**Hand-over after the customer visit: classroom robot**

The customer rents robot kits to schools by the term. They want a palm-sized tracked robot with a servo gripper. Pupils program it to find a light object, take hold of it and bring it back. They take 500 a year. Kits come back dropped, jammed and pulled about, so a broken front end must be replaceable in ten minutes with hand tools.

**What it must do**
- Find card boxes and paper cups 100 to 400 mm ahead without touching them.
- Hold objects up to 60 mm across, at least 50 mm tall and up to 30 g. They may slide on the floor. A grip may last several minutes.
- Drive at 0.4 m/s on rechargeable cells.
- Run on tables and vinyl floors, over marking tape 0.5 mm thick.

**Limits**
- At most 200 mm long, 150 mm wide and 100 mm high in any gripper position, and 400 g with cells.
- The schools also run mini-sumo contests. With gripper and sensor off, the base must fit that class: 100 x 100 mm in plan, 500 g, with a pushing front.

**What it must take**
- Lessons are written for the Arduino Uno R3, which must plug in whole.
- AA cells, rechargeable or alkaline, changed without tools.
- Commands from a tablet over Bluetooth.

**Rough use**
- Pupils hold the gripper still while it closes; it must bear that for a few seconds.
- A hand leans on a gripper tip with 5 N.
- The robot is set down hard on one corner.
- One switch must stop everything that moves.

**Money and making**

Works cost should stay under 120 euros, tooling included over five years. We are a small maker of teaching electronics. Tooling money covers five small moulds at most, and two people assemble at a bench without special jigs.

The designer's answer:

## What the classroom asks of the numbers

I take x forward from the drive axle and heights from the floor. Four loads govern.

- **Pushing.** At 360 g and a friction of 1, each track grips with 0.36 × 9.81 / 2 = 1.8 N. At 19.5 mm radius that is 34 N mm per motor.
- **A held gripper.** The servo stalls at 176 N mm, and one finger may take all of it.
- **A leaning hand.** 5 N on a tip 54 mm from its pivot gives 270 N mm.
- **A hard landing.** I allow five times the weight on one wheel, 18 N.

## Fitting a gripper to a sumo base

The contest size sets the base; the gripper must come off without disturbing the pushing blade.

| Choice | Taken | Alternative, and why it loses |
|---|---|---|
| Load | Dragged on the floor | Lifted: the centre of mass is an estimated 13 mm behind the front axle. 30 g held 100 mm ahead leaves (360 × 13 − 30 × 100) / 390 = 4 mm, so a brisk stop tips the robot |
| Finger drive | One servo, fingers geared together | Two servos: more cost, and 9 g more at the nose |
| Cells | Four abreast between the tracks, 58.8 mm of the 68.8 there | Two layers: everything above rises 14.7 mm, and the wires reach the 100 mm limit |
| Gripper mount | Two steel columns through the blade's screw points | Bolted to the 0.9 mm blade: every knock on the gripper bends the blade |

The tracks stand 83.4 mm apart on a 48 mm wheelbase, so the robot turns by skidding. The gearmotors lie end to end across the front. The battery latch uses the gap between them.

## Drives

| Axis | Needs | Has |
|---|---|---|
| Each track | 34 N mm at slip | 40 continuous, 155 at stall |
| Gripper | Light hold for minutes | 60 continuous, 176 for seconds |

The tracks slip before the motors overload. At 4.8 V the 75:1 gearmotors turn at about 320 rpm free. On the 17.5 mm sprocket that is 0.59 m/s, and 0.42 m/s at slip torque, before losses in cells and fuses.

The sprocket's 1.4 mm web runs between the belt's two rows of teeth and guides it. The idler runs on a 5 mm steel shoulder, where 18 N over a 7.3 mm hub is 0.5 MPa. The drive sprocket hangs on the gearmotor's plain bush, which is the less certain bearing in a hard landing.

## A gripper that pupils will hold still

The pivots stand 14 mm apart. The finger roots carry sectors of an 8-tooth, module 1.75 gear. The tips open to 86 mm, and hook round in front of a 60 mm cup.

Each tip presses with 60 / 2 / 54 = 0.56 N continuously. At a friction of 0.3 the two hold 0.33 N, and a 30 g object drags with about 0.15 N.

If only the left finger is blocked, a gear tooth sees 176 / 8.4 = 21 N crosswise near its tip. With a 3.5 mm lever and a root 3.2 wide by 2.2 thick, that is 28 MPa. Solid PLA, printed flat, bears about 50. The sum leaves out the tooth's root corner, which is drawn sharp: it needs a radius, and its stress worked out. The same torque at the finger's knee, 11.4 mm wide and counted as 2.5 thick, gives 3 MPa.

The leaning hand bends the finger the weak way. A flat 2.5 mm finger would see about 20 MPa at the knee. A bevelled keel makes the middle 4 mm thick and halves that. The left finger turns on a steel shoulder screw, which tightens on a brass insert, so the plastic carries no preload.

## One column, clamped in stages

At each front corner a steel standoff clamps blade tab, circuit board and spacer to a nut in the chassis. The bracket's post slides over it. The post is 17.5 mm tall and the standoff 17.46, so as drawn a washer and second standoff clamp the post. Prints vary by more than that 0.04 mm, and a short post would be loose, so it must be printed long and filed to fit. The sensor head screws on top. The bottom joint is tightened hardest, so that the blade stays tight when the upper parts come off. Its acrylic and ABS creep, so this must be proved on aged joints.

## Pieces, materials and processes

Four moulds go where fine detail or wear repays them. The front end, which breaks and may change, needs no tooling.

| Pieces | Material, process | What that asks of the shape |
|---|---|---|
| Chassis, battery cover | ABS, moulded | 0.6° draft, slides for the idler holes |
| Drive and idler sprockets | ABS, moulded | Leaning round walls |
| Battery contacts | Nickel-plated steel, laser cut and embossed | Flat blanks, no blanking tool |
| Contact springs | Nickel-plated spring steel, coiled | Soldered to the plates |
| Blade | 304 stainless, laser cut and bent | Reliefs beside the tabs |
| Two spacers | Acrylic, laser cut | Flat, 1.6 mm |
| Idler bolts, pivot screw | Free-cutting steel, turned, zinc plated | Relief behind the thread |
| Fingers | PLA, printed solid | Flat top face on the bed |
| Bracket, collar, head shells, top frame | PLA, printed | One flat face each |
| Driver board | FR4, etched and assembled | No copper under the blade tabs |

Gearmotors, silicone tracks, SG90 servo, HC-SR04 ultrasonic sensor, Uno, Bluetooth module and fasteners are bought.

## Power and wires

Four cells give 4.8 to 6.4 V. One converter feeds the Uno. Another gives the servo 5.3 V, so that its grip does not fade with the cells. Each motor bridge and the servo has a 0.75 A resettable fuse. A comparator on the driver board watches the servo's smoothed current, and shuts its converter down when that stays above 0.4 A for 5 s. Stall takes 0.75 A; a steady grip takes about 0.75 × 60 / 176 = 0.26 A and is left alone. Switching the robot off and on resets the cut-off. The slide switch cuts every drive.

Servo and sensor leads end in keyed plugs on the driver board. At the sensor itself four single jumpers arch over the head.

## Assembly and service

1. Press the linking contacts and small nuts into the chassis; drop in the idler nuts.
2. Lay in the gearmotors, the spacers and the soldered driver board; fit the rear screws.
3. Solder the motor leads, press in and solder the two pole contacts, then fit sprockets and tracks.
4. Clamp the blade with its standoffs.
5. Build the gripper on the bench, lower it on and clamp it.
6. Plug in the keyed leads, then the Uno with the top frame and radio, and the radio's jumpers.
7. Add the head, its jumpers, the cells and the cover.

To change a gripper, pull off the sensor's and the radio's jumpers, then remove the head (two screws) and the two upper standoffs. The Uno lifts off to free the servo's plug.

## Check against the brief

| Target | Verdict |
|---|---|
| 200 x 150 x 100 mm | Met: 179 with the tips straight ahead, 132 with the gripper open, 85 over the wires |
| 400 g | About 360 g estimated; to be weighed |
| Sumo base 100 x 100 mm, 500 g | Width met, 98. Length 99.7 as drawn; one degree of bend moves the toe 0.44 mm, so every blade must be gauged and may err flatter by half a degree at most. Play in its holes takes the last 0.1 mm, so the toe must be drawn further back to leave room for errors in chassis and belt. Mass about 300 g, to be weighed |
| Tape 0.5 mm | Met by calculation: the blade clears the floor by 1.3 mm, and by 1.1 when bent one degree steeper. With the rear wheels on a strip it drops 0.3 mm, and the steeper blade still clears 1.1 − 0.3 = 0.8 mm, enough for a second strip. An edge 0.5 mm lower would clear only 0.3 there and touch it. The higher edge lets a sumo opponent under more easily: to be tested |
| 0.4 m/s | Met by calculation on the level, where little torque is needed; in a hard push, losses in cells and fuses may take it below 0.4 |
| Objects to 60 mm across, 50 mm tall | Met: 86 mm opening, finger tops at 37.5 |
| 30 g, held for minutes | Met by calculation if the program eases the squeeze, since the driver board cuts off one above 0.4 A after 5 s and the grip is lost; slippery objects to be tested |
| Finding at 100 to 400 mm | To be tested, since a 50 mm object ends 8 mm below the beam's axis, and the fingers reach into the space below the beam |
| Uno, AA cells, Bluetooth | Met; the cover opens by hand |
| Gripper held still | Fingers met by calculation; teeth not shown until their roots are rounded and the stress there is worked out; the servo's plastic gears and horn, and its heat in repeated stalls and in a long squeeze, to be tested. Just under the cut-off a squeeze overloads it (0.4 × 176 / 0.75 = 94 N mm, against 60 continuous), so the cut-off must come down to about 0.26 A, and the steady grip to about 0.2 A to stay clear of it, which still holds 0.33 × 0.2 / 0.26 = 0.25 N |
| 5 N on a tip | Fingers met by calculation; the servo's output bush, the horn screws and the left pivot's insert to be tested |
| Hard landing | To be tested at the drive sprockets and idler bosses |
| One switch | Met by the circuit; the switch itself is not drawn, and must be added with its part number |
| Ten-minute change | To be tested |
| Five moulds, no special jigs | Met: four moulds; the work needs only hand tools, a soldering iron and a gauge for the blade |
| 120 euros | Not costed: parts, labour and a 2500th of the tooling must be summed before release. One servo, printed front parts, laser-cut contacts and sheet spacers serve it |

Some weak spots stay open. The servo hangs only 3 mm above the floor, and a hand on the gripper noses the robot down onto it: the collar needs a skid below the servo. The gripper has no end stops, so the software must limit travel until stops are added to the collar, and must ease the squeeze even then. Pupils can pull off the sensor's jumpers, which need a clip on the head.

One has its answer in the circuit: pupils write that software, and a servo left at stall overheats, since its 0.75 A fuse carries the stall current. So the driver board cuts it off after 5 s.

design.py (build123d, millimetres) builds the pieces and their assembly, and ends with product, the parts list, where each made piece names the folder of its shop programs. Its other words: bodies: what moves as one, the first standing still; joins: how the copies of a body hold; joints: a tree, each at 0 in the pose drawn; couples: gears, screws, belts and cables; rolls: how it runs on the floor; cables: drawn only; order: each copy with the way it comes from, and how far; show: about six seconds of the product at work; along: threaded on before the wire is fixed; in_place: wound, tied or threaded where it sits; yearly: how many are made in a year; spec: the ratings, loads, sizes and flows of such a product; turn: leaves its place by turning; drives: what moves each axis; tools: tool points with their payload. Part 1 of 3:

FILE: design.py
"""Tracked robot with a servo gripper: moulded mini-sumo base, printed top frame, sonar head and claw.
x is forward, y the robot's left, z up; the origin lies on the floor under the drive axle."""

import functools
import math

from build123d import *


SIDES = (-1, 1)  # right, left
DRAFT = 0.6
LEAD_IN = 0.4
BRIDGE_STEP = 0.5

# Running gear
AXLE_Z = 19.5
WHEELBASE = 48
WIDTH = 98
TRACK_W = 14.6
TRACK_Y = (WIDTH - TRACK_W) / 2
TRACK_GRIP = 0.4  # the loop is 2.5 short of its way round the sprockets, which tensions it
TREAD_H, TREAD_W, TREAD_MARGIN = 0.35, 0.8, 0.8
TREADS = (43, 34)  # on each half turn, on each straight
TRACK_TEETH = (6, 5)  # 22 in each row
TOOTH_H, TOOTH_BASE, TOOTH_TIP = 3.1, 4.6, 1.8
TOOTH_ROW = (0.9, 5.5)  # from the track's middle
SPROCKET_R = 17.5
LUGS, LUG_W, LUG_OUT, LUG_IN, LUG_BEVEL = 12, 4, 4.4, 4.2, 1.2
WEB_T = 1.4
RIM_R, RIM_BORE_R, RIM_H = 13.8, 12, 6.6
CROWN_R, CROWN_T, CROWN_H, PRONG_R, PRONG_H = 11.5, 1.5, 3, 14, 6.9
LEAN = 0.1  # the draft of the sprockets' round walls
DISH = (1.5, 3)  # the two faces of the sprocket's centre
DRIVE_HUB_R, DRIVE_HUB = 4, (-3.7, 4.8)
IDLER_HUB_R, IDLER_HUB = 4.4, (-4.1, 3.2)
SLIT_W, SLIT_L = 1, 8
SHAFT_PRESS = 0.06  # the flat carries the torque, and the slit hub takes up the tolerance
AXLE_D, AXLE_L, AXLE_PLAY = 5, 7.6, 0.2  # idler bolt's shoulder
BOLT_HEAD_D, BOLT_HEAD_H, BOLT_THREAD_L, BOLT_KEY, BOLT_KEY_DEPTH = 7, 2.5, 5, 3.05, 2
BOLT_PILOT_D, BOLT_PILOT_DEPTH = 3.1, 2.4
RELIEF_D, RELIEF_L = 2.3, 1.5  # behind the M3 thread

# Micro metal gearmotor, 10 x 12
MOTOR_W, MOTOR_H, GEARBOX_L, CAN_L, CAP_L = 12, 10, 9, 15, 1.2
GEAR_PLATE_T, GEAR_PLATES = 0.75, (0, 5.2, 8.25)
SHAFT_D, SHAFT_FLAT, SHAFT_L = 3, 2.5, 9.3
TERMINAL_X, TERMINAL_L = 3.6, 1.5
GEAR_POSTS = ((3.7, 3), (-3.7, -3))
CAP_T, CAN_DENT_L, CAN_DENT_PITCH = 1.2, 5.5, 3.6
MOTOR_Y = 37.2

# Chassis; its heights count from the deck
DECK_Z = AXLE_Z + MOTOR_H / 2
DECK_T, WALL = 2, 1.6
BAY_REAR, BAY_HALF, BAY_DEPTH = -66, 32, 18.3
BAY_IN = 30.15
CHANNEL_IN = MOTOR_W / 2 + 0.2
CHANNEL_OUT = CHANNEL_IN + WALL
MOTOR_RIB = 0.7
FRONT_SCREW, REAR_SCREW = (8.9, 24.8), (-53, 27.6)
EAR_R, EAR_T = 4.2, 3.2
BOSS_W, BOSS_H, BOSS_Y = 11, 9.5, 37
BOSS_WALL = 1.6
DECK_SLOT_X, DECK_SLOT_W = (-50, -15), 5
DECK_HOLE_PITCH, DECK_HOLES = 11.5, 4
DECK_NUTS_X, NUT_SEAT = (-12, -58.5), 1
NUT_PRESS = 0.08  # the board's four nuts stay in their seats until the screws come
CELL_PITCH, CELL_Z, CELL_D, CELL_L = 14.7, 15.2, 14.3, 50.3  # AA (IEC R6)
CELL_YS = [(1.5 - k) * CELL_PITCH for k in range(4)]
RIB_T, RIB_H, RIB_L, DECK_RIB_XS = 1.2, 3, 6, (-24.2, -47.2)
COVER_T, COVER_PLAY, COVER_REAR_PLAY = 1.5, 0.25, 0.1
HOOK_YS, HOOK_W, HOOK_T, LEDGE_W = (-26.5, 0, 26.5), 4.6, 1.3, 1.4
LATCH_W, LATCH_T, LATCH_H, LATCH_X, LATCH_R = 10, 1.2, 17.5, -3.2, 2  # the U bends well above its barb, so that a squeeze frees it
LATCH_EDGE, BARB = -0.4, 0.6

# Battery contacts
CONTACT_T, CONTACT_W = 0.5, 11
CONTACT_H = (13, 14.5)  # rear plates end over the cover's hooks, front plates over the cover
CONTACT_X = (-63.45, -7.7)  # the backs of the rear and the front plates
CONTACT_TOP = DECK_Z - DECK_T - CELL_Z  # above the cell's axis
LIP_T, LIP_W, CONTACT_GRIP = 1, 1.5, 0.03
TANG_W, TANG_L, TANG_H, TANG_DEPTH = 1.2, 2, 0.2, 5.5  # a barb at each side makes the plate 0.15 thicker than its slot, and bites into the lip
BUTTON_H, BUTTON_TOP_R, BUTTON_R = 0.8, 1.8, 3.4
TAB_W, TAB_H, TAB_OPENING = 3, 6.2, 8.4
SPRING_D, SPRING_WIRE, SPRING_FREE = 5, 0.5, 6.5
SPRING_L = CONTACT_X[1] - CONTACT_X[0] - 2 * CONTACT_T - BUTTON_H - CELL_L

# Spacers and driver board
SPACER_T, BOARD_T = 1.6, 1.6
BOARD_Z = DECK_Z + SPACER_T
BOARD_TOP = BOARD_Z + BOARD_T
BOARD_X, BOARD_HALF = (-66.4, 14.9), 33
SPACER_SEAM, SPACER_STEP, SPACER_WAIST, SPACER_KEY_R = -13.6, -18, 20, 3
SPACER_SHOULDERS = (-44, -36)  # right, left
SPACER_WINDOW_Y, SPACER_WINDOW_X = (22, 31), 4.4
PITCH, PIN, PIN_SOCKET, PIN_HOLE = 2.54, 0.64, 0.61, 1
HEADER_H, PIN_UP, SOCKET_H, PLUG_L = 2.5, 6, 8.5, 14
PIN_DOWN = BOARD_T + 0.6  # the tails are trimmed after soldering, and end 1 above the motor cans
XH_DEPTH, XH_H, XH_END, XH_WALL, XH_FLOOR, XH_PIN, XH_MATED = 5.75, 7, 2.45, 0.75, 2.3, 2.35, 9.8  # keyed XH sockets of sonar and servo
LEAD_Y = 12.6
TAB_SLOT = (1, 4.2)
FIELD_X, FIELD_COLUMNS, FIELD_ROWS = 13.5, 16, 4
PLUG_ROW_X = FIELD_X - PITCH
SWITCH_AT, CHARGER_AT = (-62.6, 8.6), (-64.3, 17.2)
BUZZER_AT, BUZZER_PITCH, BUZZER_HOLE = (-31, -11.5), 4, 0.9

# Controller, to the Arduino Uno R3 outline and pin pattern; it lies face down
UNO_REAR, UNO_L, UNO_W = -60.7, 68.6, 53.3
UNO_Z = BOARD_TOP + HEADER_H + SOCKET_H
UNO_TOP = UNO_Z + BOARD_T
ROW_Y = 24.13
UNO_ROWS = {"digital": (2.8, -1, 8), "pwm": (-19.04, -1, 10), "analog": (2.8, 1, 6), "power": (-14.98, 1, 8)}  # first pin's x, side, pins
POSTS = [(-45.5, -ROW_Y), (-46.7, ROW_Y), (5.3, -8.9)]
PEG = (5.3, 19)
STANDOFF_D, STANDOFF_H, STANDOFF_AF, STANDOFF_STUD, STANDOFF_NUT_T = 2.5, 5, 4.5, 5, 2

# Blade
BLADE_T, BLADE_L, BLADE_ANGLE, BLADE_TOE = 0.9, 44.45, 65, (32.17, 1.7)  # the edge clears a strip of tape while the rear wheels stand on another
BLADE_TAB_W, BLADE_SLOT_W, BLADE_BEND_R, BLADE_CORNER_R = 6.6, 8.6, 1, 2
BLADE_RELIEF, BLADE_HOLE_D = 1.5, 2.4
BLADE_TAB_Z = BOARD_TOP  # the board has no copper under the tabs

# Bracket and servo collar
BRACKET_Z = BLADE_TAB_Z + BLADE_T
BRACKET_T, BRACKET_X, BRACKET_ARM_W = 5, (21, 41), 7
POST_X, POST_H, POST_BORE = (6, 20), 17.5, 3.8
BRACKET_EDGE = 1.2
COLLAR_Z, COLLAR_H, COLLAR_L, COLLAR_WALL, SERVO_PLAY = 22, 8.5, 32.5, 1.3, 0.25
TONGUE_X, TONGUE_W, TONGUE_SCREW = 27, 24, (33, 7)
TONGUE_SINK, TONGUE_NUT_Z, TONGUE_NUT_ROOM = 2.2, 1.25, 2.75
PIVOT_POST_R, PIVOT_PILOT_D, PIVOT_PILOT_L, INSERT_D, INSERT_L = 4.6, 5.1, 1.8, 4, 4

# SG90 servo and claw
PIVOT_X, PIVOT_Y = 54, 7
SERVO_L, SERVO_W, SERVO_H, SERVO_OFFSET = 23, 12, 24, 5.75
SERVO_LUG_L, SERVO_LUG_T, SERVO_HOLES, SERVO_LUG_TOP = 32, 2.5, 28, 19
SERVO_Y, SERVO_Z = SERVO_OFFSET - PIVOT_Y, COLLAR_Z - SERVO_LUG_TOP
SERVO_TOWER_H, SERVO_LEAD_Z, SPLINE_D = 4.3, 4.5, 4.8
FINGER_Z, FINGER_T = 35, 2.5
KEEL_T, KEEL_BEVEL, HEEL_STEP = 1.5, 2.5, 1  # the thickened underside of each finger
HORN_L, HORN_HUB_D, HORN_TIP_D, HORN_T, HORN_H, HORN_SEAT = 14, 7, 4, 1.5, 4, 0.75
HORN_ANGLE, HORN_SCREW_R = -112, 7.5
HORN_Z = FINGER_Z + HORN_SEAT - HORN_H
SPLINE_TOP = FINGER_Z + HORN_SEAT - 1
MODULE, GEAR_TEETH, PRESSURE_ANGLE, BACKLASH = 1.75, 8, 25, 0.2
GEAR_TIP_R, GEAR_ROOT_R, TOOTH_R, FIRST_TOOTH = 8.7, 5, 0.35, -37  # the contact ratio is 1.1
GEAR_W = 3.2  # the teeth reach down beside the keel
SECTOR_TEETH, FINGER_BACK = (5, 4), ((-7.8, -3.8), (-7.8, -1.5))  # right, left
FINGER_HEEL, FINGER_ELBOW, FINGER_TIP = (-9.5, 25.5), (30.5, 52.5), (50, 20.5)  # forward, outward of the pivot
FINGER_CROOK, FINGER_KNEE, FINGER_ROOT = (28, 35), (5.7, 22), (4.8, 0)
HEEL_R, ELBOW_R, KNEE_R, TIP_R = 4, 5, 1.5, 3.7
PIVOT_HEAD_D, PIVOT_HEAD_H, PIVOT_CROWN = 12.5, 1.3, (3, 0.6)
PIVOT_SLOT_L, PIVOT_SLOT_W, PIVOT_SLOT_DEPTH, PIVOT_SLOT_ANGLE = 5.6, 1, 0.9, 35  # for a flat blade 4 x 0.8
PIVOT_MARK, PIVOT_MARK_DEPTH = (-2.2, 2.8), 0.3  # the far end of the V's shallow leg
PIVOT_BORE, PIVOT_PLAY, PIVOT_L, PIVOT_RELIEF_L = 5, 0.1, 6, 1.2  # the shoulder leaves the finger 0.2 of end play
PIVOT_THRUST = (9.5, 0.3)  # a step under the head, which lifts its rim clear of the other finger's teeth
PIVOT_Z = FINGER_Z - KEEL_T - 0.1
PIVOT_SEAT_Z = PIVOT_Z - PIVOT_PILOT_L
CLAW_RANGE = [-25, 26.5]  # open, shut; the tips meet at 25.8, and the rest takes up the play of the gears

# Head and HC-SR04 sonar
HEAD_W, HEAD_H, HEAD_R, HEAD_Z = 64, 27.5, 2.5, 58.25
HEAD_BACK, HEAD_SEAM, HEAD_FACE = 27, 36.5, 41
HEAD_SCREW_Y, HEAD_SINK_D, HEAD_SINK = 27.7, 6, 3
HEAD_NUT_X, NOTCH_W, NOTCH_L = 31.5, 12, 7
ARM_W, ARM_T, ARM_Z, ARM_SINK_D, ARM_SINK = 8, 6, 52, 4.6, 2.2
ARM_SOCKET_D = 5.7
SONAR_W, SONAR_H, SONAR_X, SONAR_PLAY = 45, 20, 34, 0.3
CAN_D, CAN_H, CAN_PITCH, MESH_D, WINDOW_D = 16, 12, 26, 12.6, 17
SONAR_PIN_X, SONAR_PLUG_Z = 30.8, 68

# Top frame and radio module
FRAME_TOP, FRAME_T, FRAME_EAR_R, FRAME_FOOT_R = 55.3, 2.5, 4.6, 3.5
FRAME_OUTLINE = [(-50, -24), (-50, -6), (-51.5, -4), (-51.5, 14), (-47, 18), (-47, 28.5), (-32, 25.3), (8.5, 25.3), (8.5, -12), (-43.5, -12), (-41.5, -22)]
VENT_X, VENT_PITCH, VENTS, VENT_W, VENT_L, FRAME_MID = -38, 6.3, 4, 2.6, 12, 6
OPENING_X, OPENING_W = (-20.5, 0), 18
TIE_SLOT, TIE_SLOT_X, TIE_SLOT_PITCH = (6, 1.5), -18, 23.4
FRAME_BORE_D, FRAME_SEAT = 6, 5.5  # sunk screws
RADIO_AT, RADIO_SIZE, RADIO_HOLES, RADIO_TOP, RADIO_BOSS_R = (-23, FRAME_MID), (30, 32), (24, 27), 47, 2.5

# Fasteners
UNC2_D, UNC2_CLEAR, UNC2_AF, UNC2_NUT_T = 2.18, 2.4, 4.76, 1.6  # #2-56
UNC2_SHORT, UNC2_WASHER_D = 6.35, 5.56
BLADE_STANDOFF_AF, BLADE_STANDOFF_H, BLADE_STANDOFF_STUD = 3.18, 17.46, 7.94
HEAD_STANDOFF_H, HEAD_STANDOFF_STUD, UNC2_TAPPED = 6.35, 4.76, 4.76
M3_CLEAR, M3_AF, M3_NUT_T, WASHER_T = 3.4, 5.5, 2.4, 0.5
SUNK_L, SUNK_HEAD_D, SUNK_CLEAR = 8, 4.7, 2.9  # M2.5
TAP_D, TAP_PILOT, TAP_CLEAR, TAP_L, TAP_LONG = 2.2, 1.7, 2.4, 6.5, 9.5
WIRE_D, RIBBON_D, LEAD_D = 1.3, 1.2, 0.6
POST_TOP = BRACKET_Z + POST_H
ARM_SEAT_Z = POST_TOP + WASHER_T + HEAD_STANDOFF_H

LOW = (Align.CENTER, Align.CENTER, Align.MIN)
HIGH = (Align.CENTER, Align.CENTER, Align.MAX)
FLIP = Rot(X=180)


def level(z):
    return Plane.XY.offset(z)


def across(y):
    """The plane through y on which x and z are drawn; it extrudes towards -y."""
    return Plane.XZ.offset(-y)


def polar(r, angle):
    return r * math.cos(math.radians(angle)), r * math.sin(math.radians(angle))


def about(middle, size):
    return middle - size / 2, middle + size / 2


def block(xs, ys, zs, mode=Mode.ADD):
    """A box between two values on each axis."""
    with Locations(tuple(sum(span) / 2 for span in (xs, ys, zs))):
        Box(*(abs(b - a) for a, b in (xs, ys, zs)), mode=mode)


def patch(xs, ys, mode=Mode.ADD, r=0):
    """A rectangle between two values on each axis of a sketch."""
    size = [abs(b - a) for a, b in (xs, ys)]
    with Locations((sum(xs) / 2, sum(ys) / 2)):
        RectangleRounded(*size, r, mode=mode) if r else Rectangle(*size, mode=mode)


def outline(points, mode=Mode.ADD):
    """A polygon of a sketch, whichever way round its corners are listed."""
    area = sum(a[0] * b[1] - b[0] * a[1] for a, b in zip(points, [*points[1:], points[0]]))
    Polygon(*(points if area > 0 else points[::-1]), align=None, mode=mode)


def corners(sketch, *points):
    return [sketch.vertices().sort_by_distance((*p, 0))[0] for p in points]


def turned(points):
    """The (r, z) section of a round piece."""
    with BuildSketch(Plane.XZ) as section:
        outline(points)
    return section.sketch


def hexagon(flats, rotation=0, mode=Mode.ADD):
    RegularPolygon(flats / 2, 6, major_radius=False, rotation=rotation, mode=mode)


def sunk_hole(d, bore_d, head_d, depth, through):
    """A bore down from z = 0 that ends in a 90 degree seat, which holds a countersunk head's top at that depth."""
    with BuildPart() as hole:
        revolve(turned([(0, 0), (bore_d / 2, 0), (bore_d / 2, (bore_d - head_d) / 2 - depth), (d / 2, (d - head_d) / 2 - depth), (d / 2, -through), (0, -through)]))
    return hole.part


def bridged_roof(d, bore_d):
    """Where a printed bore narrows to a hole above z = 0: a slot, then a square, so that each layer is a straight bridge"""
    with BuildPart() as roof:
        with BuildSketch():
            Circle(bore_d / 2)
            Rectangle(bore_d, d + 0.1, mode=Mode.INTERSECT)
        extrude(amount=BRIDGE_STEP)
        Box(d + 0.1, d + 0.1, 2 * BRIDGE_STEP, align=LOW)
    return roof.part


def pins(row):
    """The places of one header row of the controller, front to rear."""
    x, side, count = UNO_ROWS[row]
    return [(x - k * PITCH, side * ROW_Y) for k in range(count)]


def column(k):
    """y of a column of the front expansion field, from the right."""
    return (k - (FIELD_COLUMNS - 1) / 2) * PITCH


# ---------------------------------------------------------------- chassis

def channel_room():
    """The motor channel, open at both ends."""
    with BuildPart() as room:
        with BuildSketch():
            Rectangle(2 * CHANNEL_IN, 2 * MOTOR_Y + 4)
        extrude(amount=-MOTOR_H, taper=DRAFT)
    return room.part


def deck_pockets():
    """What is sunk from the deck: nut seats, openings for the solder tabs, the idler nuts' slots, and grooves down to the cover's hooks."""
    slot_w, axle = M3_AF + 0.3, AXLE_Z - DECK_Z
    with BuildPart() as pockets:
        with BuildSketch():
            with Locations(*[(DECK_NUTS_X[0], y) for y in CELL_YS], *[(DECK_NUTS_X[1], y) for y in CELL_YS[1:3]]):
                hexagon(UNC2_AF + 0.2, 30)
        extrude(amount=-NUT_SEAT)
        with BuildSketch():
            for y in (CELL_YS[0], CELL_YS[3]):
                patch((CONTACT_X[0] - 0.1, CONTACT_X[0] + 2), about(y, TAB_OPENING))
                patch((CONTACT_X[0], CONTACT_X[0] + 6), about(y, 5.5), r=2.5)
        extrude(amount=-DECK_T)
        with BuildSketch():
            for side in SIDES:
                patch(about(-WHEELBASE, slot_w), (side * BAY_HALF, side * (BOSS_Y - BOSS_WALL + 0.05)))
        extrude(amount=axle - M3_AF * 0.6, taper=DRAFT)
        with BuildSketch():
            for y in HOOK_YS:
                patch((BAY_REAR - 2, BAY_REAR + LEDGE_W + 0.1), about(y, HOOK_W + 1))
        extrude(amount=-BAY_DEPTH + COVER_T - 0.1, taper=DRAFT)
    return pockets.part


CONTACT_SEATS = [(0, CELL_YS[0], CONTACT_W), (0, 0, CELL_PITCH + CONTACT_W), (0, CELL_YS[3], CONTACT_W),
                 (1, CELL_PITCH, CELL_PITCH + CONTACT_W), (1, -CELL_PITCH, CELL_PITCH + CONTACT_W)]  # end wall, y, width
COVER_X = (CONTACT_X[0] - 0.25, CONTACT_X[1] + 0.15)


def make_chassis():
    rim, seat = -BAY_DEPTH, -BAY_DEPTH + COVER_T
    lips = (CONTACT_X[0] + CONTACT_T + LIP_T, CONTACT_X[1] - CONTACT_T - LIP_T)
    axle = AXLE_Z - DECK_Z
    with BuildPart() as chassis:
        # battery bay and motor channel
        with BuildSketch():
            patch((BAY_REAR, -CHANNEL_IN), (-BAY_HALF, BAY_HALF))
        extrude(amount=rim, taper=DRAFT)
        with BuildSketch():
            Rectangle(2 * CHANNEL_OUT, 2 * MOTOR_Y)
        extrude(amount=-MOTOR_H - WALL, taper=DRAFT)
        # screw ears and idler bosses
        with BuildSketch():
            with Locations(*[(FRONT_SCREW[0], side * FRONT_SCREW[1]) for side in SIDES]):
                Circle(EAR_R)
        extrude(amount=-EAR_T, taper=DRAFT)
        for side in SIDES:
            with BuildSketch(across(side * BOSS_Y)):
                with Locations((-WHEELBASE, -BOSS_H / 2)):
                    Trapezoid(BOSS_W, BOSS_H, 89, rotation=180)
            extrude(amount=side * (BOSS_Y - BAY_IN))
        add(channel_room(), mode=Mode.SUBTRACT)
        # ribs that key the gearboxes between their plates
        with BuildSketch(level(-MOTOR_H)):
            for side in SIDES:
                for wall in SIDES:
                    patch((wall * (MOTOR_W / 2 - MOTOR_RIB), wall * (CHANNEL_IN + 0.5)), (side * (MOTOR_Y - GEAR_PLATE_T - 0.1), side * (MOTOR_Y - GEAR_PLATES[1] + 0.1)))
        extrude(amount=MOTOR_H - 3, taper=DRAFT)
        # room for four AA cells, and the cover's rebate
        with BuildSketch(level(rim)):
            patch((lips[0] - 0.15, lips[1] + 0.15), (-BAY_IN, BAY_IN))
        extrude(amount=BAY_DEPTH - DECK_T, taper=DRAFT, mode=Mode.SUBTRACT)
        with BuildSketch(level(rim)):
            patch(COVER_X, (-BAY_IN, BAY_IN))
        extrude(amount=COVER_T, taper=DRAFT, mode=Mode.SUBTRACT)
        with BuildSketch(level(-DECK_T)):
            with Locations(*[(x, k * CELL_PITCH) for x in DECK_RIB_XS for k in (-1, 0, 1)]):
                Rectangle(RIB_L, RIB_T)
        extrude(amount=-RIB_H, taper=1)
        # slots behind lips take the contact plates' barbed edges, and their narrow ends grip them
        for end, y, width in CONTACT_SEATS:
            back, way = CONTACT_X[end], 1 - 2 * end
            with BuildSketch(level(-DECK_T)):
                patch((back + way * CONTACT_GRIP, back + way * (CONTACT_T - CONTACT_GRIP)), about(y, width - 2 * CONTACT_GRIP))
            extrude(amount=seat + DECK_T, taper=-DRAFT, mode=Mode.SUBTRACT)
            with BuildSketch(level(seat)):
                patch((back + way * 0.2, back + way * 3.5), about(y, width - 2 * LIP_W + 0.3))
            extrude(amount=-seat - DECK_T, taper=DRAFT, mode=Mode.SUBTRACT)
        # windows for the cover's hooks, and the way for its latch
        for y in HOOK_YS:
            block((BAY_REAR + LEDGE_W - 0.2, lips[0] + 1), about(y, HOOK_W + 0.4), (rim, seat + HOOK_T + 0.4), Mode.SUBTRACT)
        block((COVER_X[1] - 1, LATCH_X), about(0, LATCH_W + 0.6), (rim, seat + 0.1), Mode.SUBTRACT)
        block((-CHANNEL_IN + 0.2, LATCH_EDGE), about(0, LATCH_W + 0.6), (-MOTOR_H - WALL, -MOTOR_H), Mode.SUBTRACT)
        add(deck_pockets(), mode=Mode.SUBTRACT)
        # deck: slots over the cells, and mounting holes
        with BuildSketch():
            for y in CELL_YS:
                patch(DECK_SLOT_X, about(y, DECK_SLOT_W), r=1)
            with Locations((REAR_SCREW[0] + DECK_HOLE_PITCH * (DECK_HOLES - 1) / 2, 0)):
                with GridLocations(DECK_HOLE_PITCH, REAR_SCREW[1] / 2, DECK_HOLES, 5):
                    Circle(UNC2_CLEAR / 2)
            with Locations(*[(DECK_NUTS_X[0], y) for y in CELL_YS], *[(DECK_NUTS_X[1], y) for y in CELL_YS[1:3]]):
                Circle(UNC2_CLEAR / 2)
            with Locations(*[(FRONT_SCREW[0], side * FRONT_SCREW[1]) for side in SIDES]):
                Circle(UNC2_CLEAR / 2)
        extrude(amount=-DECK_T, mode=Mode.SUBTRACT)
        # seats of the #2-56 nuts, under the deck and under the ears
        with BuildSketch(level(-DECK_T)):
            with Locations(*[(REAR_SCREW[0], side * REAR_SCREW[1]) for side in SIDES]):
                hexagon(UNC2_AF - NUT_PRESS)
        extrude(amount=NUT_SEAT, mode=Mode.SUBTRACT)
        with BuildSketch(level(-MOTOR_H - WALL)):
            with Locations(*[(FRONT_SCREW[0], side * FRONT_SCREW[1]) for side in SIDES]):
                hexagon(UNC2_AF + 0.35)
                with Locations((-1.5, 0)):
                    Rectangle(3, UNC2_AF + 0.35)
        extrude(amount=MOTOR_H + WALL - EAR_T + LEAD_IN, taper=DRAFT, mode=Mode.SUBTRACT)
        with BuildSketch(level(-EAR_T)):
            with Locations(*[(FRONT_SCREW[0], side * FRONT_SCREW[1]) for side in SIDES]):
                hexagon(UNC2_AF - NUT_PRESS)
        extrude(amount=UNC2_NUT_T, mode=Mode.SUBTRACT)
        # idler bolt holes
        for side in SIDES:
            with BuildSketch(across(side * BOSS_Y)):
                with Locations((-WHEELBASE, axle)):
                    Circle(1.6)
            extrude(amount=side * (BOSS_WALL + 0.5), mode=Mode.SUBTRACT)
    return chassis.part


LATCH_SPLAY = 0.6
CATCH_H = BAY_DEPTH - MOTOR_H + 0.1  # the barb's face, above the cover's underside


def latch_room():
    """The inside of the cover's U-shaped latch."""
    r, top = LATCH_R - LATCH_T, LATCH_H - LATCH_R
    with BuildSketch(across(0)) as room:
        outline([(LATCH_X - r - LATCH_SPLAY, 0), (LATCH_X + r + LATCH_SPLAY, 0), (LATCH_X + r, top), (LATCH_X - r, top)])
        with Locations((LATCH_X, top)):
            Circle(r)
    return room.sketch


def make_battery_cover():
    top, leg = LATCH_H - LATCH_R, LATCH_EDGE - 0.15
    with BuildPart() as cover:
        # the latch: a U that springs, with a barb on its free leg
        with BuildSketch(across(0)):
            outline([(LATCH_X - LATCH_R - LATCH_SPLAY, 0), (leg - 0.1, 0), (leg, CATCH_H), (LATCH_EDGE + BARB, CATCH_H),
                     (LATCH_EDGE + BARB, CATCH_H + 0.5), (LATCH_X + LATCH_R, top), (LATCH_X - LATCH_R, top)])
            with Locations((LATCH_X, top)):
                Circle(LATCH_R)
        extrude(amount=LATCH_W, both=True)
        extrude(latch_room(), amount=LATCH_W, both=True, mode=Mode.SUBTRACT)
        with BuildSketch():
            patch(about(LATCH_X, 20), about(0, LATCH_W))
        extrude(amount=LATCH_H + 1, taper=DRAFT, mode=Mode.INTERSECT)
        # plate, tongue, hooks and the ribs between the cells
        with BuildSketch():
            patch((COVER_X[0] + COVER_REAR_PLAY, COVER_X[1] - COVER_PLAY), about(0, 2 * (BAY_IN - COVER_PLAY)), r=0.5)
            patch((COVER_X[1] - 1, LATCH_X - LATCH_R + 0.3), about(0, LATCH_W - 0.4))
        extrude(amount=COVER_T)
        for y in HOOK_YS:
            block((BAY_REAR + 0.3, COVER_X[0] + 2.2), about(y, HOOK_W), (COVER_T, COVER_T + HOOK_T))
        with BuildSketch(level(COVER_T)):
            with Locations((sum(COVER_X) / 2, 0)):
                with GridLocations(0, CELL_PITCH, 1, 3):
                    Rectangle(DECK_SLOT_X[1] - DECK_SLOT_X[0], RIB_T)
        extrude(amount=RIB_H, taper=1)
    return cover.part


def contact_size(kind):
    """A plate's width, and its lower edge."""
    return CONTACT_W + CELL_PITCH * (kind in ("front", "rear")), CONTACT_TOP - CONTACT_H[kind == "front"]


def contact_blank(kind):
    """A contact plate in the flat: x across the cells, y up, the origin level with their axes."""
    width, low = contact_size(kind)
    with BuildSketch() as blank:
        patch(about(0, width), (low, CONTACT_TOP))
        fillet(blank.vertices().group_by(Axis.Y)[-1], 3.5 if kind == "front" else 0.8)
        if kind == "front":
            with Locations((0, low)):
                SlotOverall(9, 1.2, rotation=90, mode=Mode.SUBTRACT)
        elif kind == "rear":
            with Locations((0, CONTACT_TOP)):
                SlotOverall(5, 2.4, rotation=90, mode=Mode.SUBTRACT)
            with Locations((0, 1.5)):
                Circle(1, mode=Mode.SUBTRACT)
        else:
            with Locations((0, CONTACT_TOP)):
                SlotOverall(2 * TAB_H, TAB_W, rotation=90)
            with Locations((0, CONTACT_TOP + TAB_H - TAB_W / 2)):
                Circle(0.6, mode=Mode.SUBTRACT)
    return blank.sketch


BUTTON_X = {"front": CELL_PITCH / 2, "rear": -CELL_PITCH / 2, "plus": 0}


def button(z):
    """The embossed button, as it stands on a face at z."""
    return turned([(0, z), (BUTTON_R + 0.25 * z, z), (BUTTON_TOP_R + 0.25 * z, z + BUTTON_H), (0, z + BUTTON_H)])


def embossed(kind, blank):
    """A blank with the plate's button, and its two barbs, which slope the way that it is pressed in."""
    width, foot = contact_size(kind)[0], CONTACT_TOP - TANG_DEPTH
    with BuildPart() as plate:
        extrude(blank, amount=CONTACT_T)
        for z, mode in ((CONTACT_T, Mode.ADD), (0, Mode.SUBTRACT)):
            if kind in BUTTON_X:
                revolve(Pos(BUTTON_X[kind], 0) * button(z), Axis((BUTTON_X[kind], 0, 0), (0, 0, 1)), mode=mode)
            for side in SIDES:
                with BuildSketch(Plane.YZ.offset(side * width / 2)):
                    outline([(foot, z), (foot + TANG_H / 2, z + TANG_H), (foot + TANG_L / 3, z + TANG_H), (foot + TANG_L, z)])
                extrude(amount=-side * TANG_W, mode=mode)
    return plate.part


def contact(kind):
    return embossed(kind, contact_blank(kind))


def make_front_contact():
    return contact("front")


def make_rear_contact():
    return contact("rear")


def make_plus_contact():
    return contact("plus")


def make_minus_contact():
    return contact("minus")


def make_contact_spring():
    with BuildPart() as spring:
        Cylinder(SPRING_D / 2, SPRING_L, align=LOW)
        Cylinder(SPRING_D / 2 - SPRING_WIRE, SPRING_L, align=LOW, mode=Mode.SUBTRACT)
    return spring.part


def make_cell():
    with BuildPart() as cell:
        Cylinder(CELL_D / 2, CELL_L - 1.2, align=LOW)
        chamfer(cell.edges().filter_by(GeomType.CIRCLE), 0.4)
        Cylinder(2.55, CELL_L, align=LOW)
    return cell.part


# ---------------------------------------------------------------- running gear; z is the axle, pointing outward

@functools.cache
def sprocket_wheel():
    """Web, rim and crown, with two staggered rows of lugs."""
    web = WEB_T / 2
    with BuildPart() as lugs:
        for way, height, start in ((1, LUG_OUT, 180 / LUGS), (-1, PRONG_H, 0)):
            with BuildSketch(level(way * web)):
                with PolarLocations((CROWN_R + SPROCKET_R) / 2, 1, start):
                    Rectangle(SPROCKET_R - CROWN_R + 1, LUG_W)
            extrude(amount=way * height, taper=1)
        revolve(turned([(RIM_BORE_R + 1, LUG_OUT), (SPROCKET_R - LUG_BEVEL, LUG_OUT), (SPROCKET_R - LEAN / 2, LUG_OUT - LUG_BEVEL), (SPROCKET_R, web),
                        (SPROCKET_R, -web), (SPROCKET_R - LEAN / 2, -LUG_IN + LUG_BEVEL), (SPROCKET_R - LUG_BEVEL, -LUG_IN), (PRONG_R, -LUG_IN),
                        (PRONG_R - LEAN, -PRONG_H), (CROWN_R + 3 * LEAN, -PRONG_H), (CROWN_R + 2 * LEAN, -web), (RIM_BORE_R + 1, -web)]), mode=Mode.INTERSECT)
    with BuildPart() as wheel:
        revolve(turned([(0, DISH[1]), (RIM_BORE_R, DISH[1]), (RIM_BORE_R + LEAN, RIM_H - 0.3), (RIM_BORE_R + 0.4, RIM_H), (RIM_R - 0.4, RIM_H),
                        (RIM_R - LEAN, RIM_H - 0.3), (RIM_R, web), (SPROCKET_R, web), (SPROCKET_R, -web), (CROWN_R + CROWN_T, -web),
                        (CROWN_R + CROWN_T - LEAN, -CROWN_H), (CROWN_R + LEAN, -CROWN_H), (CROWN_R, DISH[0]), (0, DISH[0])]))
        with PolarLocations(0, LUGS):
            add(lugs.part)
    return wheel.part


def hub(r, ends):
    return turned([(0, ends[1]), (r - LEAN, ends[1]), (r, DISH[1]), (r, DISH[0]), (r - LEAN, ends[0]), (0, ends[0])])


def d_section(d, flat):
    with BuildSketch() as section:
        Circle(d / 2)
        patch((flat - d / 2, d), (-d, d), Mode.SUBTRACT)
    return section.sketch


def make_drive_sprocket():
    bore = SHAFT_D - SHAFT_PRESS
    with BuildPart() as wheel:
        add(sprocket_wheel())
        revolve(hub(DRIVE_HUB_R, DRIVE_HUB))
        # press fit on the gearmotor's 3 mm D-shaft
        extrude(d_section(bore, SHAFT_FLAT - SHAFT_PRESS), amount=RIM_H, both=True, mode=Mode.SUBTRACT)
        with Locations((0, 0, DRIVE_HUB[0])):
            Cone(bore / 2 + LEAD_IN, bore / 2 - 0.6, LEAD_IN + 0.6, align=LOW, mode=Mode.SUBTRACT)
        # the slit lets the hub spring
        for end, way in zip(DRIVE_HUB, (1, -1)):
            reach = abs(end - sum(DISH) / 2)
            with BuildSketch(level(end)):
                patch((-SLIT_L, 0), about(0, SLIT_W + 2 * reach * math.tan(math.radians(DRAFT))))
            extrude(amount=way * reach, taper=DRAFT, mode=Mode.SUBTRACT)
    return wheel.part


def make_idler_sprocket():
    bore = (AXLE_D + AXLE_PLAY) / 2
    with BuildPart() as wheel:
        add(sprocket_wheel())
        revolve(hub(IDLER_HUB_R, IDLER_HUB))
        revolve(turned([(0, IDLER_HUB[0]), (bore, IDLER_HUB[0]), (bore, IDLER_HUB[1] - LEAD_IN), (bore + LEAD_IN, IDLER_HUB[1]), (0, IDLER_HUB[1])]), mode=Mode.SUBTRACT)
    return wheel.part


def round_the_track(counts, r, phase=0):
    """Even places on the two half turns and the two straights of the loop; each one's x points outward."""
    on_arc, on_straight = counts
    half = [Pos(WHEELBASE / 2, 0) * Rot(Z=(k + phase) * 180 / on_arc - 90) * Pos(r, 0) for k in range(on_arc)]
    half += [Pos(WHEELBASE / 2 - (k + phase) * WHEELBASE / on_straight, r) * Rot(Z=90) for k in range(on_straight)]
    return half + [Rot(Z=180) * place for place in half]


def make_track():
    """The catalogue belt, a round ring when free, as it lies on its sprockets."""
    inner, outer = SPROCKET_R - TRACK_GRIP, AXLE_Z - TREAD_H
    rib = [(-0.1, -TREAD_W / 2), (TREAD_H, -TREAD_W / 2), (TREAD_H, TREAD_W / 2), (-0.1, TREAD_W / 2)]
    tooth = [(0.3, -TOOTH_BASE / 2), (0.3, TOOTH_BASE / 2), (-TOOTH_H + 0.4, TOOTH_TIP / 2 + 0.2), (-TOOTH_H, TOOTH_TIP / 2 - 0.3),
             (-TOOTH_H, -TOOTH_TIP / 2 + 0.3), (-TOOTH_H + 0.4, -TOOTH_TIP / 2 - 0.2)]
    with BuildPart() as track:
        with BuildSketch():
            SlotCenterToCenter(WHEELBASE, 2 * outer)
            SlotCenterToCenter(WHEELBASE, 2 * inner, mode=Mode.SUBTRACT)
        extrude(amount=TRACK_W / 2, both=True)
        chamfer(track.edges().filter_by(Plane.XY), 0.4)
        # two staggered rows of teeth, with the way for the sprocket's web between them
        for way, phase in ((1, 0), (-1, 0.5)):
            with BuildSketch(level(way * TOOTH_ROW[0])):
                with Locations(*round_the_track(TRACK_TEETH, SPROCKET_R, phase)):
                    outline(tooth)
            extrude(amount=way * (TOOTH_ROW[1] - TOOTH_ROW[0]))
        # the fine ribs of the tread
        with BuildSketch(level(TREAD_MARGIN - TRACK_W / 2)):
            outline([tuple((place * Pos(*p)).position)[:2] for place in round_the_track(TREADS, outer, 0.5) for p in rib])
            SlotCenterToCenter(WHEELBASE, 2 * outer - 1, mode=Mode.SUBTRACT)
        extrude(amount=TRACK_W - 2 * TREAD_MARGIN)
    return track.part


def shoulder_profile(head_d, head_h, d, length, thread_l, crown=(LEAD_IN, LEAD_IN), thrust=None):
    """(r, z) of an M3 shoulder screw from its tip up; z = 0 is the shoulder's seat. crown: the head's bevel. thrust: diameter and height of a step under it."""
    under = length + (thrust[1] if thrust else 0)
    step = [(thrust[0] / 2, length), (thrust[0] / 2, under)] if thrust else []
    return [(0, -thread_l), (1.1, -thread_l), (1.5, -thread_l + 0.4), (1.5, 0), (d / 2 - 0.2, 0), (d / 2, 0.2), (d / 2, length), *step, (head_d / 2, under),
            (head_d / 2, under + head_h - crown[1]), (head_d / 2 - crown[0], under + head_h), (0, under + head_h)]


def make_idler_bolt():
    with BuildPart() as bolt:
        revolve(turned(shoulder_profile(BOLT_HEAD_D, BOLT_HEAD_H, AXLE_D, AXLE_L, BOLT_THREAD_L)))
        with Locations((0, 0, -RELIEF_L)):
            Cylinder(1.5, RELIEF_L, align=LOW, mode=Mode.SUBTRACT)
            Cylinder(RELIEF_D / 2, RELIEF_L, align=LOW)
        # socket for a 3 mm hexagon key
        with BuildSketch(level(AXLE_L + BOLT_HEAD_H)):
            hexagon(BOLT_KEY)
        extrude(amount=-BOLT_KEY_DEPTH, mode=Mode.SUBTRACT)
        top, r = AXLE_L + BOLT_HEAD_H, BOLT_PILOT_D / 2
        revolve(turned([(0, top), (r, top), (r, top - BOLT_PILOT_DEPTH), (0, top - BOLT_PILOT_DEPTH - r * math.tan(math.radians(20)))]), mode=Mode.SUBTRACT)
    return bolt.part


def make_gearbox():
    """Three brass plates on two posts, and the output bush."""
    with BuildPart() as gearbox:
        for depth in GEAR_PLATES:
            with BuildSketch(level(-depth)):
                RectangleRounded(MOTOR_W, MOTOR_H, 0.6)
            extrude(amount=-GEAR_PLATE_T)
        with Locations(*GEAR_POSTS):
            Cylinder(1.2, GEARBOX_L, align=HIGH)
        # two cross-recessed screws lie flush in the faceplate
        with BuildSketch():
            with Locations(*GEAR_POSTS):
                Circle(1.3)
                Circle(1.1, mode=Mode.SUBTRACT)
                Rectangle(1.4, 0.35)
                Rectangle(0.35, 1.4)
        extrude(amount=-0.3, mode=Mode.SUBTRACT)
        Cylinder(1.95, 0.6, align=LOW)
        with Locations((0, 0, 0.6)):
            Cylinder(SHAFT_D / 2 + 0.03, 0.6 + GEAR_PLATE_T, align=HIGH, mode=Mode.SUBTRACT)
        with GridLocations(9, 0, 2, 1):
            Cylinder(0.8, GEAR_PLATE_T, align=HIGH, mode=Mode.SUBTRACT)
    return gearbox.part


def make_gear_train():
    stages = [((2.9, -2.3), [(2.2, 3.3, 4.1), (0.9, 1, 3.3), (2.3, 6.9, 7.6), (0.9, 6.1, 6.9)]), ((-2.9, 2.3), [(2.2, 4.3, 5), (1, 3.3, 4.3), (2.3, 6.1, 6.8)])]
    with BuildPart() as train:
        for (x, y), wheels in stages:
            for r, start, end in [*wheels, (0.5, GEAR_PLATE_T, GEAR_PLATES[1]), (0.5, GEAR_PLATES[1] + GEAR_PLATE_T, GEAR_PLATES[2])]:
                with Locations((x, y, -start)):
                    Cylinder(r, end - start, align=HIGH)
    return train.part


def make_motor():
    """The can with its end cap, rear bearing and two terminals."""
    end = -GEARBOX_L - CAN_L
    with BuildPart() as motor:
        with BuildSketch(level(-GEARBOX_L)):
            Circle(MOTOR_W / 2)
            Rectangle(MOTOR_W, MOTOR_H, mode=Mode.INTERSECT)
        extrude(amount=-CAN_L)
        # the end cap's seam, and two dents in each flat that locate the magnets
        with BuildSketch(level(end + CAP_T)):
            Circle(MOTOR_W / 2)
            Circle(MOTOR_W / 2 - 0.2, mode=Mode.SUBTRACT)
            for side in SIDES:
                patch(about(0, MOTOR_W), (side * (MOTOR_H / 2 - 0.2), side * MOTOR_H / 2))
        extrude(amount=0.2, mode=Mode.SUBTRACT)
        for side in SIDES:
            with BuildSketch(across(side * MOTOR_H / 2)):
                with Locations((0, end + CAN_L / 2)):
                    with GridLocations(CAN_DENT_PITCH, 0, 2, 1):
                        SlotOverall(CAN_DENT_L, 0.8, rotation=90)
            extrude(amount=side * 0.25, mode=Mode.SUBTRACT)
        with Locations((0, 0, end)):
            Cylinder(2.5, CAP_L, align=HIGH)
            with GridLocations(2 * TERMINAL_X, 0, 2, 1):
                Box(0.3, 1.5, TERMINAL_L, align=HIGH)
    return motor.part


def make_motor_shaft():
    """The D-shaft with the last gear of the train."""
    with BuildPart() as shaft:
        extrude(Rot(Z=90) * d_section(SHAFT_D, SHAFT_FLAT), amount=SHAFT_L)
        chamfer(shaft.edges().group_by(Axis.Z)[-1], 0.2)
        with Locations((0, 0, 1)):
            Cylinder(SHAFT_D / 2, 3, align=HIGH)
        with Locations((0, 0, -GEAR_PLATE_T - 0.1)):
            Cylinder(2.7, 2.2, align=HIGH)
    return shaft.part


# ---------------------------------------------------------------- spacers, boards, blade

SPACER_KEYS = [(SPACER_SEAM, 10), (SPACER_SEAM, -12)]
SPACER_PLAY = 0.25


def make_front_spacer():
    """It lies over the motors."""
    with BuildPart() as spacer:
        with BuildSketch():
            Rectangle(2 * CHANNEL_OUT, 2 * MOTOR_Y)
            patch((SPACER_SEAM, 0), (-BOARD_HALF, BOARD_HALF))
            patch((SPACER_STEP, 0), (-BOARD_HALF, -SPACER_WAIST))
            with Locations(*[(FRONT_SCREW[0], side * FRONT_SCREW[1]) for side in SIDES]):
                Circle(EAR_R)
                Circle(UNC2_CLEAR / 2, mode=Mode.SUBTRACT)
            with Locations(SPACER_KEYS[0]):
                Circle(SPACER_KEY_R + SPACER_PLAY, mode=Mode.SUBTRACT)
            with Locations(SPACER_KEYS[1]):
                Circle(SPACER_KEY_R)
            # windows for the header tails, slots for the motor leads
            for side, rear in zip(SIDES, (SPACER_STEP, SPACER_SEAM)):
                patch((rear + 1.8, SPACER_WINDOW_X), [side * y for y in SPACER_WINDOW_Y], Mode.SUBTRACT, 1.5)
                with Locations((CHANNEL_OUT, side * LEAD_Y)):
                    SlotCenterToCenter(2 * (CHANNEL_OUT + TERMINAL_X), 3, mode=Mode.SUBTRACT)
        extrude(amount=SPACER_T)
    return spacer.part


def make_rear_spacer():
    with BuildPart() as spacer:
        with BuildSketch():
            patch((BAY_REAR, SPACER_SEAM - SPACER_PLAY), about(0, 2 * (SPACER_WAIST - SPACER_PLAY)))
            for side, front in zip(SIDES, SPACER_SHOULDERS):
                patch((BAY_REAR, front), (0, side * BAY_HALF))
                patch((BAY_REAR - 3, CONTACT_X[0] + 2), about(side * CELL_YS[0], 6.5), Mode.SUBTRACT, 1)
            with Locations(SPACER_KEYS[0]):
                Circle(SPACER_KEY_R)
            with Locations(SPACER_KEYS[1]):
                Circle(SPACER_KEY_R + SPACER_PLAY, mode=Mode.SUBTRACT)
            with Locations(*[(REAR_SCREW[0], side * REAR_SCREW[1]) for side in SIDES]):
                Circle(UNC2_CLEAR / 2, mode=Mode.SUBTRACT)
            # room for the leads of the buzzer, the switch and the charging socket
            with Locations(BUZZER_AT):
                SlotCenterToCenter(BUZZER_PITCH, 3, rotation=90, mode=Mode.SUBTRACT)
            patch((BAY_REAR - 3, SWITCH_AT[0] + 1.5), (SWITCH_AT[1] - 4.5, CELL_YS[0]), Mode.SUBTRACT, 1)
        extrude(amount=SPACER_T)
    return spacer.part


BREAKOUT_Y = (ROW_Y - PITCH, ROW_Y + 2 * PITCH)
GROUND_PIN = (pins("pwm")[-1][0], -BREAKOUT_Y[1])
SUPPLY_PIN = (pins("power")[3][0], BREAKOUT_Y[1])
SERIAL_PINS = [(x, -BREAKOUT_Y[1]) for x, _ in pins("digital")[2:5]]
LEAD_HOLES = [(way * TERMINAL_X, side * LEAD_Y) for side in SIDES for way in SIDES]
SWITCH_HOLES = [(SWITCH_AT[0], SWITCH_AT[1] + k * PITCH) for k in (-1, 0, 1)]
CHARGER_HOLES = [(CHARGER_AT[0], CHARGER_AT[1] + k * PITCH / 2) for k in SIDES]
BUZZER_HOLES = [(BUZZER_AT[0], BUZZER_AT[1] + k * BUZZER_PITCH / 2) for k in SIDES]
TAB_HOLES = [(CONTACT_X[0] + TAB_SLOT[0] / 2 - 0.03, y) for y in (CELL_YS[0], CELL_YS[3])]
MOUNT_HOLES = [(x, side * y) for x, y in (FRONT_SCREW, REAR_SCREW) for side in SIDES]
FRONT_FIELD = [[(FIELD_X - row * PITCH, column(k)) for k in range(FIELD_COLUMNS)] for row in range(FIELD_ROWS)]
SPARE_HOLES = [(FIELD_X - row * PITCH, side * (BOARD_HALF - 1.6)) for row in range(FIELD_ROWS) for side in SIDES]
SPARE_HOLES += [(pins("power")[-1][0] - (1 + i) * PITCH, ROW_Y - k * PITCH) for i in range(5) for k in range(4)]
SPARE_HOLES += [p for i in range(7) for k in range(9) if k < i + 5 and math.dist(p := (GROUND_PIN[0] - (1 + i) * PITCH, GROUND_PIN[1] + k * PITCH), MOUNT_HOLES[2]) > 4.2]


def breakouts(row):
    """For each pin of a row, the spare holes beside it, inside and outside."""
    return [[(x, math.copysign(out, y)) for out in BREAKOUT_Y] for x, y in pins(row)]


def make_driver_board():
    rows = [p for row in UNO_ROWS for p in pins(row)] + [p for row in UNO_ROWS for pair in breakouts(row) for p in pair]
    with BuildPart() as board:
        with BuildSketch():
            patch(BOARD_X, (-BOARD_HALF, BOARD_HALF))
            with Locations(*MOUNT_HOLES):
                Circle(UNC2_CLEAR / 2, mode=Mode.SUBTRACT)
            with Locations(*rows, *sum(FRONT_FIELD, []), *SPARE_HOLES, *LEAD_HOLES, *SWITCH_HOLES, *CHARGER_HOLES):
                Circle(PIN_HOLE / 2, mode=Mode.SUBTRACT)
            with Locations(*BUZZER_HOLES):
                Circle(BUZZER_HOLE / 2, mode=Mode.SUBTRACT)
            with Locations(*TAB_HOLES):
                SlotOverall(TAB_SLOT[1], TAB_SLOT[0], rotation=90, mode=Mode.SUBTRACT)
        extrude(amount=BOARD_T)
    return board.part


def header(count):
    """A 2.54 mm pin strip along x; z = 0 is the board's face."""
    with BuildPart() as strip:
        with BuildSketch():
            with GridLocations(PITCH, 0, count, 1):
                RectangleRounded(PITCH, 2.5, 0.4)
        extrude(amount=HEADER_H)
        with Locations((0, 0, -PIN_DOWN)):
            with GridLocations(PITCH, 0, count, 1):
                Box(PIN, PIN, PIN_DOWN + HEADER_H + PIN_UP, align=LOW)
    return strip.part


def make_jumper_plug():
    """A 2.54 mm crimp housing with its contact; z = 0 is its mouth."""
    with BuildPart() as housing:
        Box(PITCH - 0.08, PITCH - 0.08, PLUG_L, align=LOW)
        Box(PIN_SOCKET, PIN_SOCKET, PIN_UP + 0.5, align=LOW, mode=Mode.SUBTRACT)
        with Locations((0, PITCH / 2, 5)):
            Box(1.4, 0.7, 3, mode=Mode.SUBTRACT)
    return housing.part


def xh_body(count, inset=0):
    """The plan of an XH socket, or what lies inset in it; its pins run along y, and its keyed wall faces -x."""
    return (XH_PIN - XH_DEPTH + inset, XH_PIN - inset), about(0, (count - 1) * PITCH + 2 * (XH_END - inset))


def xh_socket(count):
    """A shrouded header, with two keyways in one wall; z = 0 is the board's face."""
    with BuildPart() as socket:
        block(*xh_body(count), (0, XH_H))
        block(*xh_body(count, XH_WALL), (XH_FLOOR, XH_H), Mode.SUBTRACT)
        for side in SIDES:
            block((-XH_DEPTH, 0), about(side * (count - 1) * PITCH / 2, 1.5), (XH_FLOOR + 1, XH_H), Mode.SUBTRACT)
        with Locations((0, 0, -PIN_DOWN)):
            with GridLocations(0, PITCH, 1, count):
                Box(PIN, PIN, PIN_DOWN + XH_H - 0.5, align=LOW)
    return socket.part


def xh_plug(count):
    """The crimp housing with its two keys and its grip; z = 0 is the board's face."""
    xs, ys = xh_body(count, XH_WALL + 0.1)
    with BuildPart() as housing:
        block(xs, ys, (XH_FLOOR, XH_MATED))
        block(xs, xh_body(count)[1], (XH_MATED - 0.8, XH_MATED))
        for side in SIDES:
            block((xs[0] - 0.7, 0), about(side * (count - 1) * PITCH / 2, 1), (XH_FLOOR + 1.2, XH_H))
        with Locations((0, 0, XH_FLOOR)):
            with GridLocations(0, PITCH, 1, count):
                Box(PIN_SOCKET, PIN_SOCKET, XH_H - XH_FLOOR, align=LOW, mode=Mode.SUBTRACT)
    return housing.part


def make_jumper_coupling():
    """The housing in which the two halves of the green jumper meet."""
    with BuildPart() as housing:
        Box(PITCH, PITCH, PLUG_L, align=LOW)
        Hole(WIRE_D / 2)
    return housing.part

def make_controller():
    """The board; z = 0 is its component side, which looks down."""
    x, y = UNO_REAR + UNO_L, UNO_W / 2
    with BuildPart() as board:
        with BuildSketch():
            outline([(UNO_REAR, -y), (x - 4.1, -y), (x - 2.6, -y + 1.5), (x - 2.6, -13.7), (x, -11.2), (x, 21.6), (x - 2.6, 24.1), (x - 2.6, y), (UNO_REAR, y)])
            with Locations(*POSTS, PEG):
                Circle(1.6, mode=Mode.SUBTRACT)
        extrude(amount=BOARD_T)
    return board.part


USB_Y, JACK_Y, CHIP_AT, CHIP_PINS = -11.4, 19, (-14.4, 10.3), 14


def make_controller_sockets():
    """Four header sockets, the power jack and the processor in its socket."""
    with BuildPart() as parts:
        for row in UNO_ROWS:
            places = pins(row)
            block((places[-1][0] - PITCH / 2, places[0][0] + PITCH / 2), about(places[0][1], 2.5), (-SOCKET_H, 0))
            with Locations(*[(x, y, -SOCKET_H) for x, y in places]):
                Box(PIN_SOCKET, PIN_SOCKET, PIN_UP + 0.5, align=LOW, mode=Mode.SUBTRACT)
        block((UNO_REAR - 1.8, UNO_REAR + 10.8), about(JACK_Y, 9), (-10.8, 0))
        with Locations(Location((UNO_REAR - 1.8, JACK_Y, -6.4), (0, 90, 0))):
            Cylinder(3.15, 9, align=LOW, mode=Mode.SUBTRACT)
            with Locations((0, 0, 1)):
                Cylinder(1, 8, align=LOW)
        block(about(CHIP_AT[0], 35.5), about(CHIP_AT[1], 10), (-4, 0))
        block(about(CHIP_AT[0], 34.5), about(CHIP_AT[1], 7), (-7.3, -4))
    return parts.part


def make_controller_metal():
    """The USB-B socket, and the solder joints on the upper side."""
    with BuildPart() as parts:
        block((UNO_REAR - 6.3, UNO_REAR + 10), about(USB_Y, 12), (-10.8, 0))
        with BuildSketch(Plane.YZ.offset(UNO_REAR - 6.3)) as mouth:
            with Locations((USB_Y, -5.6)):
                Rectangle(8.5, 7.8)
                chamfer(mouth.vertices().group_by(Axis.Y)[0], 1.6)
                Rectangle(5.6, 3.2, mode=Mode.SUBTRACT)
        extrude(amount=8.5, mode=Mode.SUBTRACT)
        with Locations(*[(x, y, BOARD_T) for row in UNO_ROWS for x, y in pins(row)]):
            Cone(0.8, 0.3, 1.2, align=LOW)
        with Locations((*CHIP_AT, BOARD_T)):
            with GridLocations(PITCH, 3 * PITCH, CHIP_PINS, 2):
                Cone(0.8, 0.3, 1.2, align=LOW)
        with Locations((UNO_REAR + 8, USB_Y, BOARD_T)):
            with GridLocations(2, 2.5, 2, 2):
                Cone(0.8, 0.3, 1.2, align=LOW)
    return parts.part


BLADE_SLOPE = Vector(-math.cos(math.radians(BLADE_ANGLE)), math.sin(math.radians(BLADE_ANGLE)))  # (x, z) up the blade
BLADE_NORMAL = Vector(BLADE_SLOPE.Y, -BLADE_SLOPE.X)
BLADE_HEEL = Vector(*BLADE_TOE) - BLADE_NORMAL * BLADE_T  # lower edge of its back
BLADE_BEND_AT = (BLADE_TAB_Z - BLADE_BEND_R + BLADE_NORMAL.Y * BLADE_BEND_R - BLADE_HEEL.Y) / BLADE_SLOPE.Y  # up the blade, where the bend begins
BLADE_BEND = BLADE_HEEL + BLADE_SLOPE * BLADE_BEND_AT - BLADE_NORMAL * BLADE_BEND_R  # its centre
BLADE_PLANE = Plane((BLADE_HEEL.X, 0, BLADE_HEEL.Y), x_dir=(0, 1, 0), z_dir=(BLADE_NORMAL.X, 0, BLADE_NORMAL.Y))


def blade_face():
    """The flat face, slotted down to where the tabs' bends begin: x across, y up the slope."""
    with BuildSketch() as face:
        patch(about(0, WIDTH), (0, BLADE_L))
        for side in SIDES:
            patch(about(side * FRONT_SCREW[1], BLADE_SLOT_W), (BLADE_BEND_AT, BLADE_L), Mode.SUBTRACT)
        fillet(corners(face, *[(side * (FRONT_SCREW[1] + way * BLADE_SLOT_W / 2), BLADE_L) for side in SIDES for way in SIDES]), BLADE_CORNER_R)
        fillet(corners(face, *[(side * WIDTH / 2, y) for side in SIDES for y in (0, BLADE_L)]), 0.8)
        with Locations(*[(side * FRONT_SCREW[1] + way * (BLADE_SLOT_W + BLADE_TAB_W) / 4, BLADE_BEND_AT) for side in SIDES for way in SIDES]):
            SlotOverall(2 * BLADE_RELIEF, (BLADE_SLOT_W - BLADE_TAB_W) / 2, rotation=90, mode=Mode.SUBTRACT)
    return face.sketch


def make_blade():
    with BuildPart() as blade:
        extrude(BLADE_PLANE * blade_face(), amount=BLADE_T)
        for side in SIDES:
            y = side * FRONT_SCREW[1]
            with BuildSketch(Plane.YZ.offset(BLADE_BEND.X)):
                patch(about(y, BLADE_TAB_W), (BLADE_TAB_Z, BLADE_TAB_Z + BLADE_T))
            revolve(axis=Axis((BLADE_BEND.X, 0, BLADE_BEND.Y), (0, 1, 0)), revolution_arc=BLADE_ANGLE)
            with BuildSketch(level(BLADE_TAB_Z)):
                patch((FRONT_SCREW[0], BLADE_BEND.X), about(y, BLADE_TAB_W))
                with Locations((FRONT_SCREW[0], y)):
                    Circle(BLADE_TAB_W / 2)
                    Circle(BLADE_HOLE_D / 2, mode=Mode.SUBTRACT)
            extrude(amount=BLADE_T)
    return blade.part


# ---------------------------------------------------------------- claw

COLLAR_SCREWS = [(TONGUE_SCREW[0], SERVO_Y + side * TONGUE_SCREW[1]) for side in SIDES]


def make_bracket():
    """Its two posts slide down over the blade's standoffs and stand on the tabs; z = 0 is its underside."""
    half = FRONT_SCREW[1] + BRACKET_ARM_W / 2
    with BuildPart() as bracket:
        with BuildSketch() as plan:
            patch(BRACKET_X, (-half, half))
            fillet(plan.vertices().group_by(Axis.X)[-1], 2)
        extrude(amount=BRACKET_T)
        chamfer(bracket.edges().group_by(Axis.Z)[-1].group_by(Axis.X)[-1], BRACKET_EDGE)
        for side in SIDES:
            y = side * FRONT_SCREW[1]
            with BuildSketch() as foot:
                patch((POST_X[0], POST_X[1]), about(y, BRACKET_ARM_W))
                fillet(corners(foot, (POST_X[0], side * half)), 2.5)
                chamfer(corners(foot, (POST_X[0], side * (half - BRACKET_ARM_W))), 2.5)  # clears the controller
            extrude(amount=POST_H)
            with BuildSketch(across(y)):
                patch((POST_X[1], POST_X[1] + 4), (0, BRACKET_T + 4))
                with Locations((POST_X[1] + 4, BRACKET_T + 4)):
                    Circle(4, mode=Mode.SUBTRACT)
            extrude(amount=BRACKET_ARM_W / 2, both=True)
            with Locations(Pos(FRONT_SCREW[0], y) * FLIP):
                CounterSinkHole(POST_BORE / 2, POST_BORE / 2 + 0.3, counter_sink_angle=90)
        # the collar's two nuts slide in from behind
        with Locations(*COLLAR_SCREWS):
            Cylinder(SUNK_CLEAR / 2, TONGUE_NUT_Z, align=LOW, mode=Mode.SUBTRACT)
        with BuildSketch(level(TONGUE_NUT_Z)):
            for x, y in COLLAR_SCREWS:
                patch((BRACKET_X[0], x), about(y, STANDOFF_AF + 0.2))
                with Locations((x, y)):
                    hexagon(STANDOFF_AF + 0.2)
        extrude(amount=TONGUE_NUT_ROOM, mode=Mode.SUBTRACT)
    return bracket.part
